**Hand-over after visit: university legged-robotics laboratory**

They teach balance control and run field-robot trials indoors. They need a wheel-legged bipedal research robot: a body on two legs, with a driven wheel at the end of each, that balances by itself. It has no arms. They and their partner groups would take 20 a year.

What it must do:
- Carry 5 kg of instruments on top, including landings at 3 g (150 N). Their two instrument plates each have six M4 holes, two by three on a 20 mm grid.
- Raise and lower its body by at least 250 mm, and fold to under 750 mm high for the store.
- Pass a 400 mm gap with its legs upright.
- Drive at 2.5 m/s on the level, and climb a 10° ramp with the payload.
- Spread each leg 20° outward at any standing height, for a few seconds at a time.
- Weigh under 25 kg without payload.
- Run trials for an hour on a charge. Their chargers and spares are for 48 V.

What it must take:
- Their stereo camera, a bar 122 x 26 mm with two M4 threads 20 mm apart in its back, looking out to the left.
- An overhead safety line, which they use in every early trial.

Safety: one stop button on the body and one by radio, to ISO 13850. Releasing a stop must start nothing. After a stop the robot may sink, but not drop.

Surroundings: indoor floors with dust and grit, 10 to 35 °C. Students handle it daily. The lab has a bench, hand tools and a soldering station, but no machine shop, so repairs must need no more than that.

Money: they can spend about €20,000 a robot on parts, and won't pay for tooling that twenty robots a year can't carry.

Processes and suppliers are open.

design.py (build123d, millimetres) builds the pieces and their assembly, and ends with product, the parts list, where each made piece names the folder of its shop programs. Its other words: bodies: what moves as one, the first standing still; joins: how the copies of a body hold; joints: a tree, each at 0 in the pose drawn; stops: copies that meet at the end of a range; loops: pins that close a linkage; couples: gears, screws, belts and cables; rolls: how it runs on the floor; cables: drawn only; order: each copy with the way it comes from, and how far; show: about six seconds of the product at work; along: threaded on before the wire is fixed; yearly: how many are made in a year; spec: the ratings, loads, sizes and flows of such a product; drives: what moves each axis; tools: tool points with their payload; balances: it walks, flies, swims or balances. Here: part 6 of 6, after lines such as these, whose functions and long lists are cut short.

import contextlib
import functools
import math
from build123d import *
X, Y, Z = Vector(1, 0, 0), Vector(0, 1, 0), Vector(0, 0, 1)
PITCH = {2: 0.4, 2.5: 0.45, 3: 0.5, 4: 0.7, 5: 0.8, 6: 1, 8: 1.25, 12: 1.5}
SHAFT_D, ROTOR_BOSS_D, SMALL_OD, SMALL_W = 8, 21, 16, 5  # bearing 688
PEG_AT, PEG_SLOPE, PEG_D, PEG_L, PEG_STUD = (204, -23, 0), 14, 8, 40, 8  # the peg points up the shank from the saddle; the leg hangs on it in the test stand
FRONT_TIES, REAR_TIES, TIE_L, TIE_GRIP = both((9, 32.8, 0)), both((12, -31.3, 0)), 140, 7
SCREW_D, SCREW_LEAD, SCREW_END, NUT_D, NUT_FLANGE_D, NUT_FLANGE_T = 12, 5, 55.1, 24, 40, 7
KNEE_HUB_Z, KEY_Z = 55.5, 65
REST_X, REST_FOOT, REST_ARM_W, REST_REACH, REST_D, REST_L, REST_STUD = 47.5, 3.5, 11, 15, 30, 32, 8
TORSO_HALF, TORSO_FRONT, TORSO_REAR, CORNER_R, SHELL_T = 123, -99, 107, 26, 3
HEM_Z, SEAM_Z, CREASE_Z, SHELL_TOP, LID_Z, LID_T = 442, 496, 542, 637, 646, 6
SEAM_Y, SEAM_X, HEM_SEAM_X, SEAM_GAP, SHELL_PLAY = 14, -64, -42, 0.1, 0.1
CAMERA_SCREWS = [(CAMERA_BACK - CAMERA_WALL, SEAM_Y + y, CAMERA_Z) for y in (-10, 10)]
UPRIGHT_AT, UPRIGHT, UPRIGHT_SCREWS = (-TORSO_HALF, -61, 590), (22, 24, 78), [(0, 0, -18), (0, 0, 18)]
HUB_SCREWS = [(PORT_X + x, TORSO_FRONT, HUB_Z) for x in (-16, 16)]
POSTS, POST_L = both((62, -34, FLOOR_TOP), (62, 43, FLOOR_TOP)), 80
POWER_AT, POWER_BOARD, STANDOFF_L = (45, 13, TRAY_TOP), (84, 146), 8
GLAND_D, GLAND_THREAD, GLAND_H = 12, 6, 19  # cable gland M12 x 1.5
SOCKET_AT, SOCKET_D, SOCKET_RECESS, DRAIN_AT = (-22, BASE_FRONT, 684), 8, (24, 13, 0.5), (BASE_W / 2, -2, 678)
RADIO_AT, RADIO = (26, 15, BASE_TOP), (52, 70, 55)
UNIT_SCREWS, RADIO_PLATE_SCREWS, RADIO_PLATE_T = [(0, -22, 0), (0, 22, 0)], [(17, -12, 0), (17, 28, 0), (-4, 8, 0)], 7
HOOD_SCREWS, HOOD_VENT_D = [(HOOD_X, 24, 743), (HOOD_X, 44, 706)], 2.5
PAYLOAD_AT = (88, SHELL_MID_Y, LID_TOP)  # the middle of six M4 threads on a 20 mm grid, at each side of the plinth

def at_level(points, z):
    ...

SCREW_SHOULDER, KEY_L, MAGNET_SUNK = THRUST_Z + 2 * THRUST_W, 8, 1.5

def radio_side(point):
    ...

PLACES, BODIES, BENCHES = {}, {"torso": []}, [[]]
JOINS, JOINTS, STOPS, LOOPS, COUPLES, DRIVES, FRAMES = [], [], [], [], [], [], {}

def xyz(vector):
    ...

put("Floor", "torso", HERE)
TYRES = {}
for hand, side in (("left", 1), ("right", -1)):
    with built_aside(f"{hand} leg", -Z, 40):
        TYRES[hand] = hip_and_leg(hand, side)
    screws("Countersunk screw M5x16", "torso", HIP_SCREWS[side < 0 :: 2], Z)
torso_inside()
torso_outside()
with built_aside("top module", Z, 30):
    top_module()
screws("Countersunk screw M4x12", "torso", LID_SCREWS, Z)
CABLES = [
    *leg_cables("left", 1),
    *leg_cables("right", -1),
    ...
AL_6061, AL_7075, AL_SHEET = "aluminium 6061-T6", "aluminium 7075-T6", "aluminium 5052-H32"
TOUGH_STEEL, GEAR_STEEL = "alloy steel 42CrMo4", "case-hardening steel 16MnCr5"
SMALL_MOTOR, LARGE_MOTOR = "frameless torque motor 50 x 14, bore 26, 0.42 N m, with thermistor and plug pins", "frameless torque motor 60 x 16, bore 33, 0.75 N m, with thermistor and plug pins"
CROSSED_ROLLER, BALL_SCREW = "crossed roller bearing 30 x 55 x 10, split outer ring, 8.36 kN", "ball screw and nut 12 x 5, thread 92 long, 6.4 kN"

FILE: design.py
FAN, POWER_BUTTON = "axial fan 50 x 50 x 15, 12 V, 21 m3/h", "flat stainless on/off button, 22 mm, latching, 60 V DC 3 A"
STOP_BUTTON, CHARGING_SOCKET = "compact emergency stop, 22 mm hole, 30 mm mushroom, twist release, 2 NC, 6 A", "DC panel socket 5.5 x 2.1, M8 thread, 60 V 5 A"
INLINE_PAIR = "keyed and latched inline plug and socket, 2 x 2 crimp contacts at 4.2 pitch, 60 V 20 A"
STANDARDS = {"Socket screw": "ISO4762 {} 12.9", "Countersunk screw": "ISO10642 {}", "Button screw": "ISO7380 {}", "Pan screw": "ISO7045 {}", "Dowel": "ISO2338 {}"}


def made(folder, material, finish="aluminium"):
    return {"folder": folder, "material": material, "finish": finish}


def bought(name, material, finish, grams, threads=None):
    return {"bought": name, "material": material, "finish": finish, "grams": grams, **({"threads": threads} if threads else {})}


def thread(male, d, start, end, pitch=None):
    return [{"male": male, "d": d, "pitch": pitch or PITCH[d], "from": xyz(start), "to": xyz(end)}]


def tapped_holes(d, points, inward):
    return [thread(False, d, p, Vector(p) + inward)[0] for p in points]


def stance(hip, knee, roll=0):
    return {f"{hand} {name}": angle for hand in TYRES for name, angle in (("pitch", hip), ("knee", knee), ("roll", roll))}


STUD = thread(True, 6, (0, 0, 0), (0, 0, -LID_T))

product = {
    "name": "Wheel-legged bipedal research robot",
    "yearly": 20,
    "pieces": {
        "Upper front shell": made("upper_front_shell", AL_6061),
        "Upper corner shell": made("upper_corner_shell", AL_6061),
        "Upper rear shell": made("upper_rear_shell", AL_6061),
        "Lower front shell": made("lower_front_shell", AL_6061),
        "Lower corner shell": made("lower_corner_shell", AL_6061),
        "Lower rear shell": made("lower_rear_shell", AL_6061),
        "Floor": made("floor", AL_6061),
        "Floor clamp": made("floor_clamp", "PA12", "black plastic"),
        "Side rib": made("side_rib", AL_6061),

        "Top frame": made("top_frame", AL_6061),
        "Lid": made("lid", AL_6061),
        "Port strip": made("port_strip", AL_SHEET, "dark grey anodised aluminium"),
        "Fan plate": made("fan_plate", AL_6061, "dark grey anodised aluminium"),
        "Battery strap": made("battery_strap", AL_SHEET),
        "Battery stop": made("battery_stop", AL_SHEET),
        "Tray": made("tray", AL_SHEET),
        "Power board": made("power_board", "FR4", "green"),
        "Driver board": made("driver_board", "FR4", "green"),
        "Plinth": made("plinth", AL_6061),
        "Ramp": made("ramp", AL_6061),
        "Ramp insert": made("ramp_insert", AL_SHEET, "dark grey anodised aluminium"),
        "Module base": made("module_base", AL_6061),
        "Radio plate": made("radio_plate", AL_6061),
        "Vent hood": made("vent_hood", AL_SHEET),
        "Antenna bracket": made("antenna_bracket", AL_6061),
        "Left pelvis bracket": made("left_pelvis_bracket", AL_7075),
        "Right pelvis bracket": made("right_pelvis_bracket", AL_7075),
        "Roll housing": made("roll_housing", AL_7075, "dark grey anodised aluminium"),
        "Roll cover": made("roll_cover", AL_6061, "dark grey anodised aluminium"),
        "Roll pin": made("roll_pin", TOUGH_STEEL, "steel"),
        "Left hip carrier": made("left_hip_carrier", AL_7075),
        "Right hip carrier": made("right_hip_carrier", AL_7075),
        "Left cradle": made("left_cradle", AL_7075),
        "Right cradle": made("right_cradle", AL_7075),
        "Left carrier cover": made("left_carrier_cover", "PA12", "black plastic"),
        "Right carrier cover": made("right_carrier_cover", "PA12", "black plastic"),
        "Hip motor case": made("hip_motor_case", AL_6061),
        "Hip cap": made("hip_cap", AL_6061),
        "Hip rotor hub": made("hip_rotor_hub", AL_7075),
        "Bearing retainer": made("bearing_retainer", AL_7075),
        "Output carrier": made("output_carrier", TOUGH_STEEL, "steel"),
        "Planet carrier": made("planet_carrier", TOUGH_STEEL, "steel"),
        "Ring gear": made("ring_gear", TOUGH_STEEL, "steel"),
        "Hip ring gear": made("hip_ring_gear", TOUGH_STEEL, "steel"),
        "Planet": made("planet", GEAR_STEEL, "steel"),
        "Sun pinion": made("sun_pinion", GEAR_STEEL, "steel"),
        "Sun shaft": made("sun_shaft", GEAR_STEEL, "steel"),
        "Wheel sun shaft": made("wheel_sun_shaft", GEAR_STEEL, "steel"),
        "Thrust disc": made("thrust_disc", "spring steel", "steel"),
        "Left thigh yoke": made("left_thigh_yoke", AL_7075),
        "Right thigh yoke": made("right_thigh_yoke", AL_7075),
        "Knee motor case": made("knee_motor_case", AL_6061),
        "Thigh tube": made("thigh_tube", AL_6061),
        "Thigh band": made("thigh_band", AL_7075),
        "Knee fork": made("knee_fork", AL_7075),
        "Left knee cheek": made("left_knee_cheek", AL_6061),
        "Right knee cheek": made("right_knee_cheek", AL_6061),
        "Splice box": made("splice_box", "PA12", "light grey plastic"),
        "Knee rotor hub": made("knee_rotor_hub", AL_7075),
        "Thrust plate": made("thrust_plate", AL_7075),
        "Guide rod": made("guide_rod", "hardened shaft steel", "steel"),
        "Slider": made("slider", AL_7075),
        "Pushrod": made("pushrod", AL_7075),
        "Rocker": made("rocker", AL_7075),
        "Left rocker plate": made("left_rocker_plate", AL_7075),
        "Right rocker plate": made("right_rocker_plate", AL_7075),
        "Coupler": made("coupler", AL_7075),
        "Link pin": made("link_pin", TOUGH_STEEL, "steel"),
        "Knee shaft": made("knee_shaft", TOUGH_STEEL, "steel"),
        "Pin cap": made("pin_cap", AL_6061),
        "Pivot pin": made("pivot_pin", TOUGH_STEEL, "steel"),
        "Left sensor boot": made("left_sensor_boot", "PA12", "black plastic"),
        "Right sensor boot": made("right_sensor_boot", "PA12", "black plastic"),
        "Shank": made("shank", AL_7075),
        "Wheel mount": made("wheel_mount", AL_7075),
        "Left rest bracket": made("left_rest_bracket", AL_6061),
        "Right rest bracket": made("right_rest_bracket", AL_6061),
        "Rest arm": made("rest_arm", AL_6061, "black paint"),
        "Left cable guide": made("left_cable_guide", "PA12", "black plastic"),
        "Right cable guide": made("right_cable_guide", "PA12", "black plastic"),
        "Left cable clip": made("left_cable_clip", "PA12", "black plastic"),
        "Right cable clip": made("right_cable_clip", "PA12", "black plastic"),
        "Wheel housing": made("wheel_housing", AL_6061),
        "Wheel cover": made("wheel_cover", AL_6061),
        "Wheel rotor hub": made("wheel_rotor_hub", AL_7075),
        "Wheel flange": made("wheel_flange", TOUGH_STEEL, "steel"),
        "Wheel guard": made("wheel_guard", AL_SHEET),
        "Lobed plate": made("lobed_plate", AL_6061),
        "Rim": made("rim", AL_6061),
        "Small motor stator": bought(SMALL_MOTOR, "laminated silicon steel", "steel", 69.3),
        "Small motor windings": bought(SMALL_MOTOR, "copper, potted", "copper", 43),
        "Small motor rotor": bought(SMALL_MOTOR, "steel ring with neodymium magnets", "nickel", 48.8),
        "Large motor stator": bought(LARGE_MOTOR, "laminated silicon steel", "blackened steel", 109),
        "Large motor windings": bought(LARGE_MOTOR, "copper, potted", "copper", 78),
        "Large motor rotor": bought(LARGE_MOTOR, "steel ring with neodymium magnets", "nickel", 77),
        "Output bearing outer ring": bought(CROSSED_ROLLER, "bearing steel", "ground steel", 70.7),
        "Output bearing inner ring": bought(CROSSED_ROLLER, "bearing steel", "ground steel", 49.3),
        "Small bearing outer ring": {"bought": "BEARING 688"},
        "Small bearing inner ring": {"bought": "BEARING 688"},
        "Nose bearing outer ring": {"bought": "BEARING 6902"},
        "Nose bearing inner ring": {"bought": "BEARING 6902"},
        "Screw bearing outer ring": bought("angular contact ball bearing 708A, 8 x 22 x 7, for pairing", "bearing steel", "steel", 8),
        "Screw bearing inner ring": bought("angular contact ball bearing 708A, 8 x 22 x 7, for pairing", "bearing steel", "steel", 4),
        "Knee bush": bought("flanged composite bush 10 x 12 x 9, flange 18, 11.2 kN", "steel, bronze and PTFE", "bronze", 3.4),
        "Needle bearing": bought("drawn cup needle bearing 5 x 9 x 9, open ends", "bearing steel", "bright steel", 2),
        "Planet pin": bought("hardened dowel pin ISO8734 5 x 14, 60 HRC, ground", "hardened steel", "ground steel", 2.1),
        "Pinion bush": bought("sintered bronze bush 4 x 8 x 4", "sintered bronze", "bronze", 1),
        "Lip seal": bought("rotary shaft seal 35 x 42 x 3.5, type VC, nbr", "rubber NBR", "black rubber", 3),
        "Encoder ring": bought("magnetic ring 43 x 51 x 1 for an absolute encoder, two tracks", "bonded ferrite on steel", "dark grey", 3),
        "Read head": bought("absolute encoder read head, 17 bit, CAN, 5 V 0.2 W", "potted board", "black plastic", 2),
        "Rotor magnet": bought("encoder magnet 6 x 3, magnetised across its diameter, 150 C", "neodymium", "nickel", 0.6),
        "Gap pad": bought("self-adhesive thermal gap pad 12 x 18 x 3.5, 6 W/m K, drawn squeezed", "silicone", "grey rubber", 2),
        "Slider magnet": {"bought": "MAGNET 4x1"},
        "Ball screw": bought(BALL_SCREW, "bearing steel", "bright steel", 92, thread(True, SHAFT_D, (0, 0, SCREW_END), (0, 0, KEY_Z - KEY_L / 2), 0.75)),
        "Ball nut": bought(BALL_SCREW, "bearing steel", "grey steel", 96),
        "Key": bought("round-ended key 2 x 2 x 8, steel C45", "steel C45", "steel", 0.2),
        "Lock nut": {"bought": "ISO4035 M8x0.75"},
        "Guide bush": bought("wrapped composite bush 12 x 14 x 15", "steel, bronze and PTFE", "bronze", 4.5),
        "Link bush 6": bought("wrapped composite bush 8 x 10 x 6", "steel, bronze and PTFE", "bronze", 1.3),
        "Link bush 12": bought("wrapped composite bush 8 x 10 x 12", "steel, bronze and PTFE", "bronze", 2.5),
        "Buffer": bought("polyurethane buffer sleeve 12.2 x 17 x 12.5, 95 Shore A", "TPU", "yellow plastic", 1.7),
        "Short buffer": bought("polyurethane buffer sleeve 12.2 x 17 x 8, 95 Shore A", "TPU", "yellow plastic", 1.1),
        "Stop pin": bought("hardened dowel pin ISO8734 6 x 35, 60 HRC, ground", "hardened steel", "ground steel", 7.7),
        "Stop sleeve": bought("polyurethane buffer sleeve 6 x 11 x 12, 95 Shore A", "TPU", "black plastic", 1),
        "Slider sensor": bought("linear Hall array position sensor, 58 mm travel, I2C, 3.3 V 0.1 W", "potted board", "black plastic", 2),
        "Tyre": bought("airless scooter tyre 200 x 45", "rubber", "black rubber", 420),
        "Hub washer": bought("washer 8.4 x 20 x 2, blackened", "steel", "blackened steel", 4),
        "Large washer M5": bought("large washer ISO7093 M5, 5.3 x 15 x 1.2", "stainless steel 304", "stainless steel", 1.5),
        "Guard spacer": bought("aluminium round spacer M5 x 3, plain, outside 8", "aluminium", "aluminium", 0.25),
        "Small spacer": bought("aluminium round spacer M3 x 3, plain, outside 6", "aluminium", "aluminium", 0.16),
        "Knee rest": bought("rubber stop buffer 30 x 32, stud M6 x 8", "rubber on a steel stud", "black rubber", 37, thread(True, 6, (0, 0, 0), (0, 0, -REST_STUD))),
        "Peg": bought("stand-off pin 8 x 40 with hexagon socket, stud M5 x 8, stainless A2", "stainless steel 304", "stainless steel", 16, thread(True, 5, (0, 0, 0), (0, 0, -PEG_STUD))),
        "Cable gland": bought("nickel-plated brass gland M12 x 1.5 for a 5 mm cable", "brass", "nickel", 14.8, thread(True, GLAND_D, (0, 0, 0), (0, 0, -GLAND_THREAD))),
        "Split grommet": bought("split rubber cable grommet for an 18 hole in a 3 wall, gripping a 5 mm cable", "rubber EPDM", "black rubber", 1.8),
        "Drive socket": bought("keyed right-angle board socket XT30 (2+2), two contacts 60 V 15 A, 30 A for a minute, and two for CAN", "pa6 and gilt brass", "black plastic", 1.6),
        "Drive plug": bought("keyed plug XT30 (2+2), straight, moulded on its lead", "pa6 and gilt brass", "black plastic", 3.5),
        "Angle plug": bought("keyed plug XT30 (2+2), angled, moulded on its lead", "pa6 and gilt brass", "black plastic", 3.5),
        "Phase receptacle": bought("solder-mount pin receptacle with sprung fingers and a funnel, for a 1.3 pin, 11 A, 20 A for seconds", "gilt brass and beryllium copper", "brass", 0.055),
        "Thermistor receptacle": bought("solder-mount pin receptacle with sprung fingers and a funnel, for a 0.8 pin, 4 A", "gilt brass and beryllium copper", "brass", 0.03),
        "Lead grip": bought("cable grommet, silicone sleeve 5 x 7 x 5", "silicone", "black rubber", 0.1),
        "Thin lead grip": bought("cable grommet, silicone sleeve 3.5 x 7 x 5", "silicone", "black rubber", 0.2),
        "Notch plug": bought("silicone strip 4 x 3, cut to 14.8", "silicone", "black rubber", 0.2),
        "Battery": bought("lithium-ion battery pack 13S2P, 48 V 5 Ah, 40 A, with protection board and thermistor", "cells in a shrink sleeve", "blue plastic", 1350),
        "Battery mat": bought("self-adhesive rubber mat 92 x 86 x 2", "rubber", "black rubber", 20),
        "Splice": bought("solder splice for 4 mm2 in adhesive heat-shrink", "tinned copper", "black plastic", 0.5),
        "Conduit": bought("polyamide tube 5 x 4, cut to 152", "PA12", "black plastic", 1.1),
        "Short cable sleeve": bought("cable bush, silicone sleeve 5.2 x 6 x 4", "silicone", "black rubber", 0.03),
        "Inline socket": bought(INLINE_PAIR, "pa6 and tinned copper", "black plastic", 3.5),
        "Inline plug": bought(INLINE_PAIR, "pa6 and tinned copper", "black plastic", 2.8),
        "Battery pad": bought("self-adhesive foam pad 90 x 28 x 3, drawn squeezed", "foam", "black foam", 1),
        "End pad": bought("self-adhesive rubber pad 30 x 14 x 2", "rubber", "black rubber", 1),
        "Post": bought("hexagon standoff M4 x 80, male-female, 7 across flats, aluminium", "aluminium", "aluminium", 9, thread(True, 4, (0, 0, 0), (0, 0, -6)) + thread(False, 4, (0, 0, POST_L), (0, 0, POST_L - 10))),
        "Board standoff": bought("hexagon standoff M3 x 8, male-female, 5.5 across flats, brass", "brass", "brass", 1.6, thread(True, 3, (0, 0, 0), (0, 0, -5)) + thread(False, 3, (0, 0, STANDOFF_L), (0, 0, 1))),
        "Cable anchor": bought("brass pillar M3 x 10, tapped through", "brass", "brass", 1.8, thread(False, 3, (0, 0, 0), (0, 0, 10))),
        "Computer": bought("embedded computer with heat sink, 12 V 25 W", "aluminium case", "dark grey paint", 380),
        "Data plug": bought("moulded plug of a USB-C lead", "pvc over steel", "black plastic", 3),
        "Motion controller": bought("real-time controller with two CAN ports, USB, two outputs, a stop input and three analogue inputs, 5 V 1 W", "plastic case", "black plastic", 28),
        "Dump resistor": bought("wirewound resistor in an aluminium case, 4.7 ohm 50 W, 1 kJ pulse", "aluminium case", "gold anodised aluminium", 30),
        "Inertial sensor": bought("six-axis inertial sensor, 5 V 0.3 W", "aluminium case", "orange paint", 12),
        "Stop receiver": bought("radio stop receiver with two stop contacts and a reset contact, 12 V 0.5 W", "plastic case", "black plastic", 9),
        "Port hub": bought("panel dock with USB, Ethernet and HDMI sockets, on one captive USB-C lead, 5 V 2 W", "steel case", "grey steel", 55, tapped_holes(3, [(x, TORSO_FRONT + SHELL_T, z) for x, _, z in HUB_SCREWS], Y * 7)),
        "Fan frame": bought(FAN, "pbt, glass-filled", "black plastic", 18.6),
        "Fan rotor": bought(FAN, "pbt, glass-filled", "dark grey plastic", 12.8),
        "Fan screen": bought("fan filter mesh disc 52 x 0.5, etched stainless, 0.3 holes, 45% open", "stainless steel 304", "dark grey paint", 4.6),
        "Power button body": bought(POWER_BUTTON, "stainless steel 304", "stainless steel", 28.8, thread(True, 22, (0, 0, 0), (0, 0, -16), 1)),
        "Power button": bought(POWER_BUTTON, "stainless steel 304", "stainless steel", 4.8),
        "Power button nut": bought(POWER_BUTTON, "nickel brass", "nickel", 5, thread(False, 22, (0, 0, 0), (0, 0, 3), 1)),
        "Stop button body": bought(STOP_BUTTON, "pa6", "black plastic", 42, thread(True, 22, (0, 0, 0), (0, 0, -13), 1.5)),
        "Stop button head": bought(STOP_BUTTON, "pa6", "red plastic", 9),
        "Stop button nut": bought(STOP_BUTTON, "pa6", "grey plastic", 4, thread(False, 22, (0, 0, 0), (0, 0, 6), 1.5)),
        "Stereo camera": bought("stereo depth camera, USB 5 V 3 W", "aluminium and glass", "gloss black paint", 116, tapped_holes(4, [(y - SEAM_Y, 0, 0) for _, y, _ in CAMERA_SCREWS], Z * 7.5)),
        "Upright camera": bought("short-range depth camera, USB 5 V 2 W", "aluminium and glass", "black paint", 60, tapped_holes(3, UPRIGHT_SCREWS, X * -7)),
        "Radio": bought("mesh radio, 12 V 6 W", "aluminium case", "black paint", 240, tapped_holes(4, UNIT_SCREWS, Z * 8) + tapped_holes(3, at_level(RADIO_PLATE_SCREWS, RADIO[2]), Z * -7)
                    + tapped_holes(3, [radio_side(p) for p in HOOD_SCREWS], X * -6)),
        "Satellite receiver": bought("satellite receiver with patch antenna, USB 5 V 1 W", "aluminium case", "aluminium", 130, tapped_holes(4, UNIT_SCREWS, Z * 8)),
        "Antenna": bought("folding radio antenna, 2.4 GHz", "rubber over brass", "black rubber", 45, thread(False, 4, (0, 0, 0), (0, 0, 9))),
        "Coax coupling": bought("right-angle coaxial coupling, 50 ohm, stud M6", "brass", "nickel", 8, STUD),
        "Coax plug": bought("push-on coaxial plug in a rubber boot, moulded on its lead", "rubber over brass", "black rubber", 3),
        "Stub antenna": bought("stub antenna, 868 MHz, stud M6", "plastic over brass", "white plastic", 4, STUD),
        "Beacon": bought("LED status beacon 22 mm, 12 V 0.5 W, stud M6", "PC", "white plastic", 8, STUD),
        "Breather": bought("membrane breather plug, 14 across, stud M6", "aluminium", "aluminium", 3.5, STUD),
        "Eye bolt": bought("eye bolt M6, 75 kg, small eye, stainless A2", "stainless steel 304", "stainless steel", 9, STUD),
        "Charging socket": bought(CHARGING_SOCKET, "plastic and brass", "black plastic", 4, thread(True, SOCKET_D, (0, 0, 0), (0, 0, -12), 0.75)),
        "Socket nut": bought(CHARGING_SOCKET, "nickel brass", "nickel", 1, thread(False, SOCKET_D, (0, 0, 0), (0, 0, 2), 0.75)),
        "Hood spacer": bought("aluminium round spacer M3 x 14.5, plain, outside 6", "aluminium", "aluminium", 0.8),
        "Tie screw M4x140": bought("long socket cap screw M4 x 140, class 8.8, zinc-plated", "bolt steel", "zinc steel", 14, thread(True, 4, (0, 0, 20 - TIE_L), (0, 0, -TIE_L))),
        "Nut M3": {"bought": "ISO4032 M3"},
        "Nut M6": {"bought": "ISO4032 M6"},
        "Washer M4": {"bought": "ISO7089 M4"},
        "Washer M5": {"bought": "ISO7089 M5"},
        "Washer M6": {"bought": "ISO7089 M6"},
        "Plug spacer": bought("aluminium spacer washer 3.2 x 7 x 1.5", "aluminium", "aluminium", 0.12),
        **{piece: {"bought": standard.format(piece.split()[-1]), "finish": "zinc flake steel" if "12.9" in standard else "stainless steel"}
           for piece in PLACES for kind, standard in STANDARDS.items() if piece.startswith(kind)},
    },
    "bodies": BODIES,
    "joins": JOINS,
    "joints": JOINTS,
    "stops": STOPS,
    "loops": LOOPS,
    "couples": COUPLES,
    "drives": DRIVES,
    "tools": [{"on": "Lid-1", "at": list(PAYLOAD_AT), "payload_kg": 5}],
    "balances": True,
    "rolls": {"along": [0, -1, 0], "wheels": [[f"{hand} wheel", tyre] for hand, tyre in TYRES.items()]},
    "cables": CABLES,
    "order": BENCHES[0],
    "show": [
        {"move": {"roll": 400}, "seconds": 1.5},
        {"move": stance(-12, 24), "seconds": 1},
        {"move": stance(32, -64), "seconds": 1.2},
        {"move": stance(15, -30, 18), "seconds": 1},
        {"move": {**stance(0, 0), "roll": 0}, "seconds": 1.5},
    ],
    "spec": {
        "grams": 18000,
        "volts": 48,
        "loads": [{"on": "Lid-1", "newtons": 150, "way": [0, 0, -1], "at": list(PAYLOAD_AT)},  # the payload, landing at 3 g
                  *[{"joint": drive["joint"], "newton_metres": drive["peak"]} for drive in DRIVES if "left" in drive["joint"]]],
    },
}
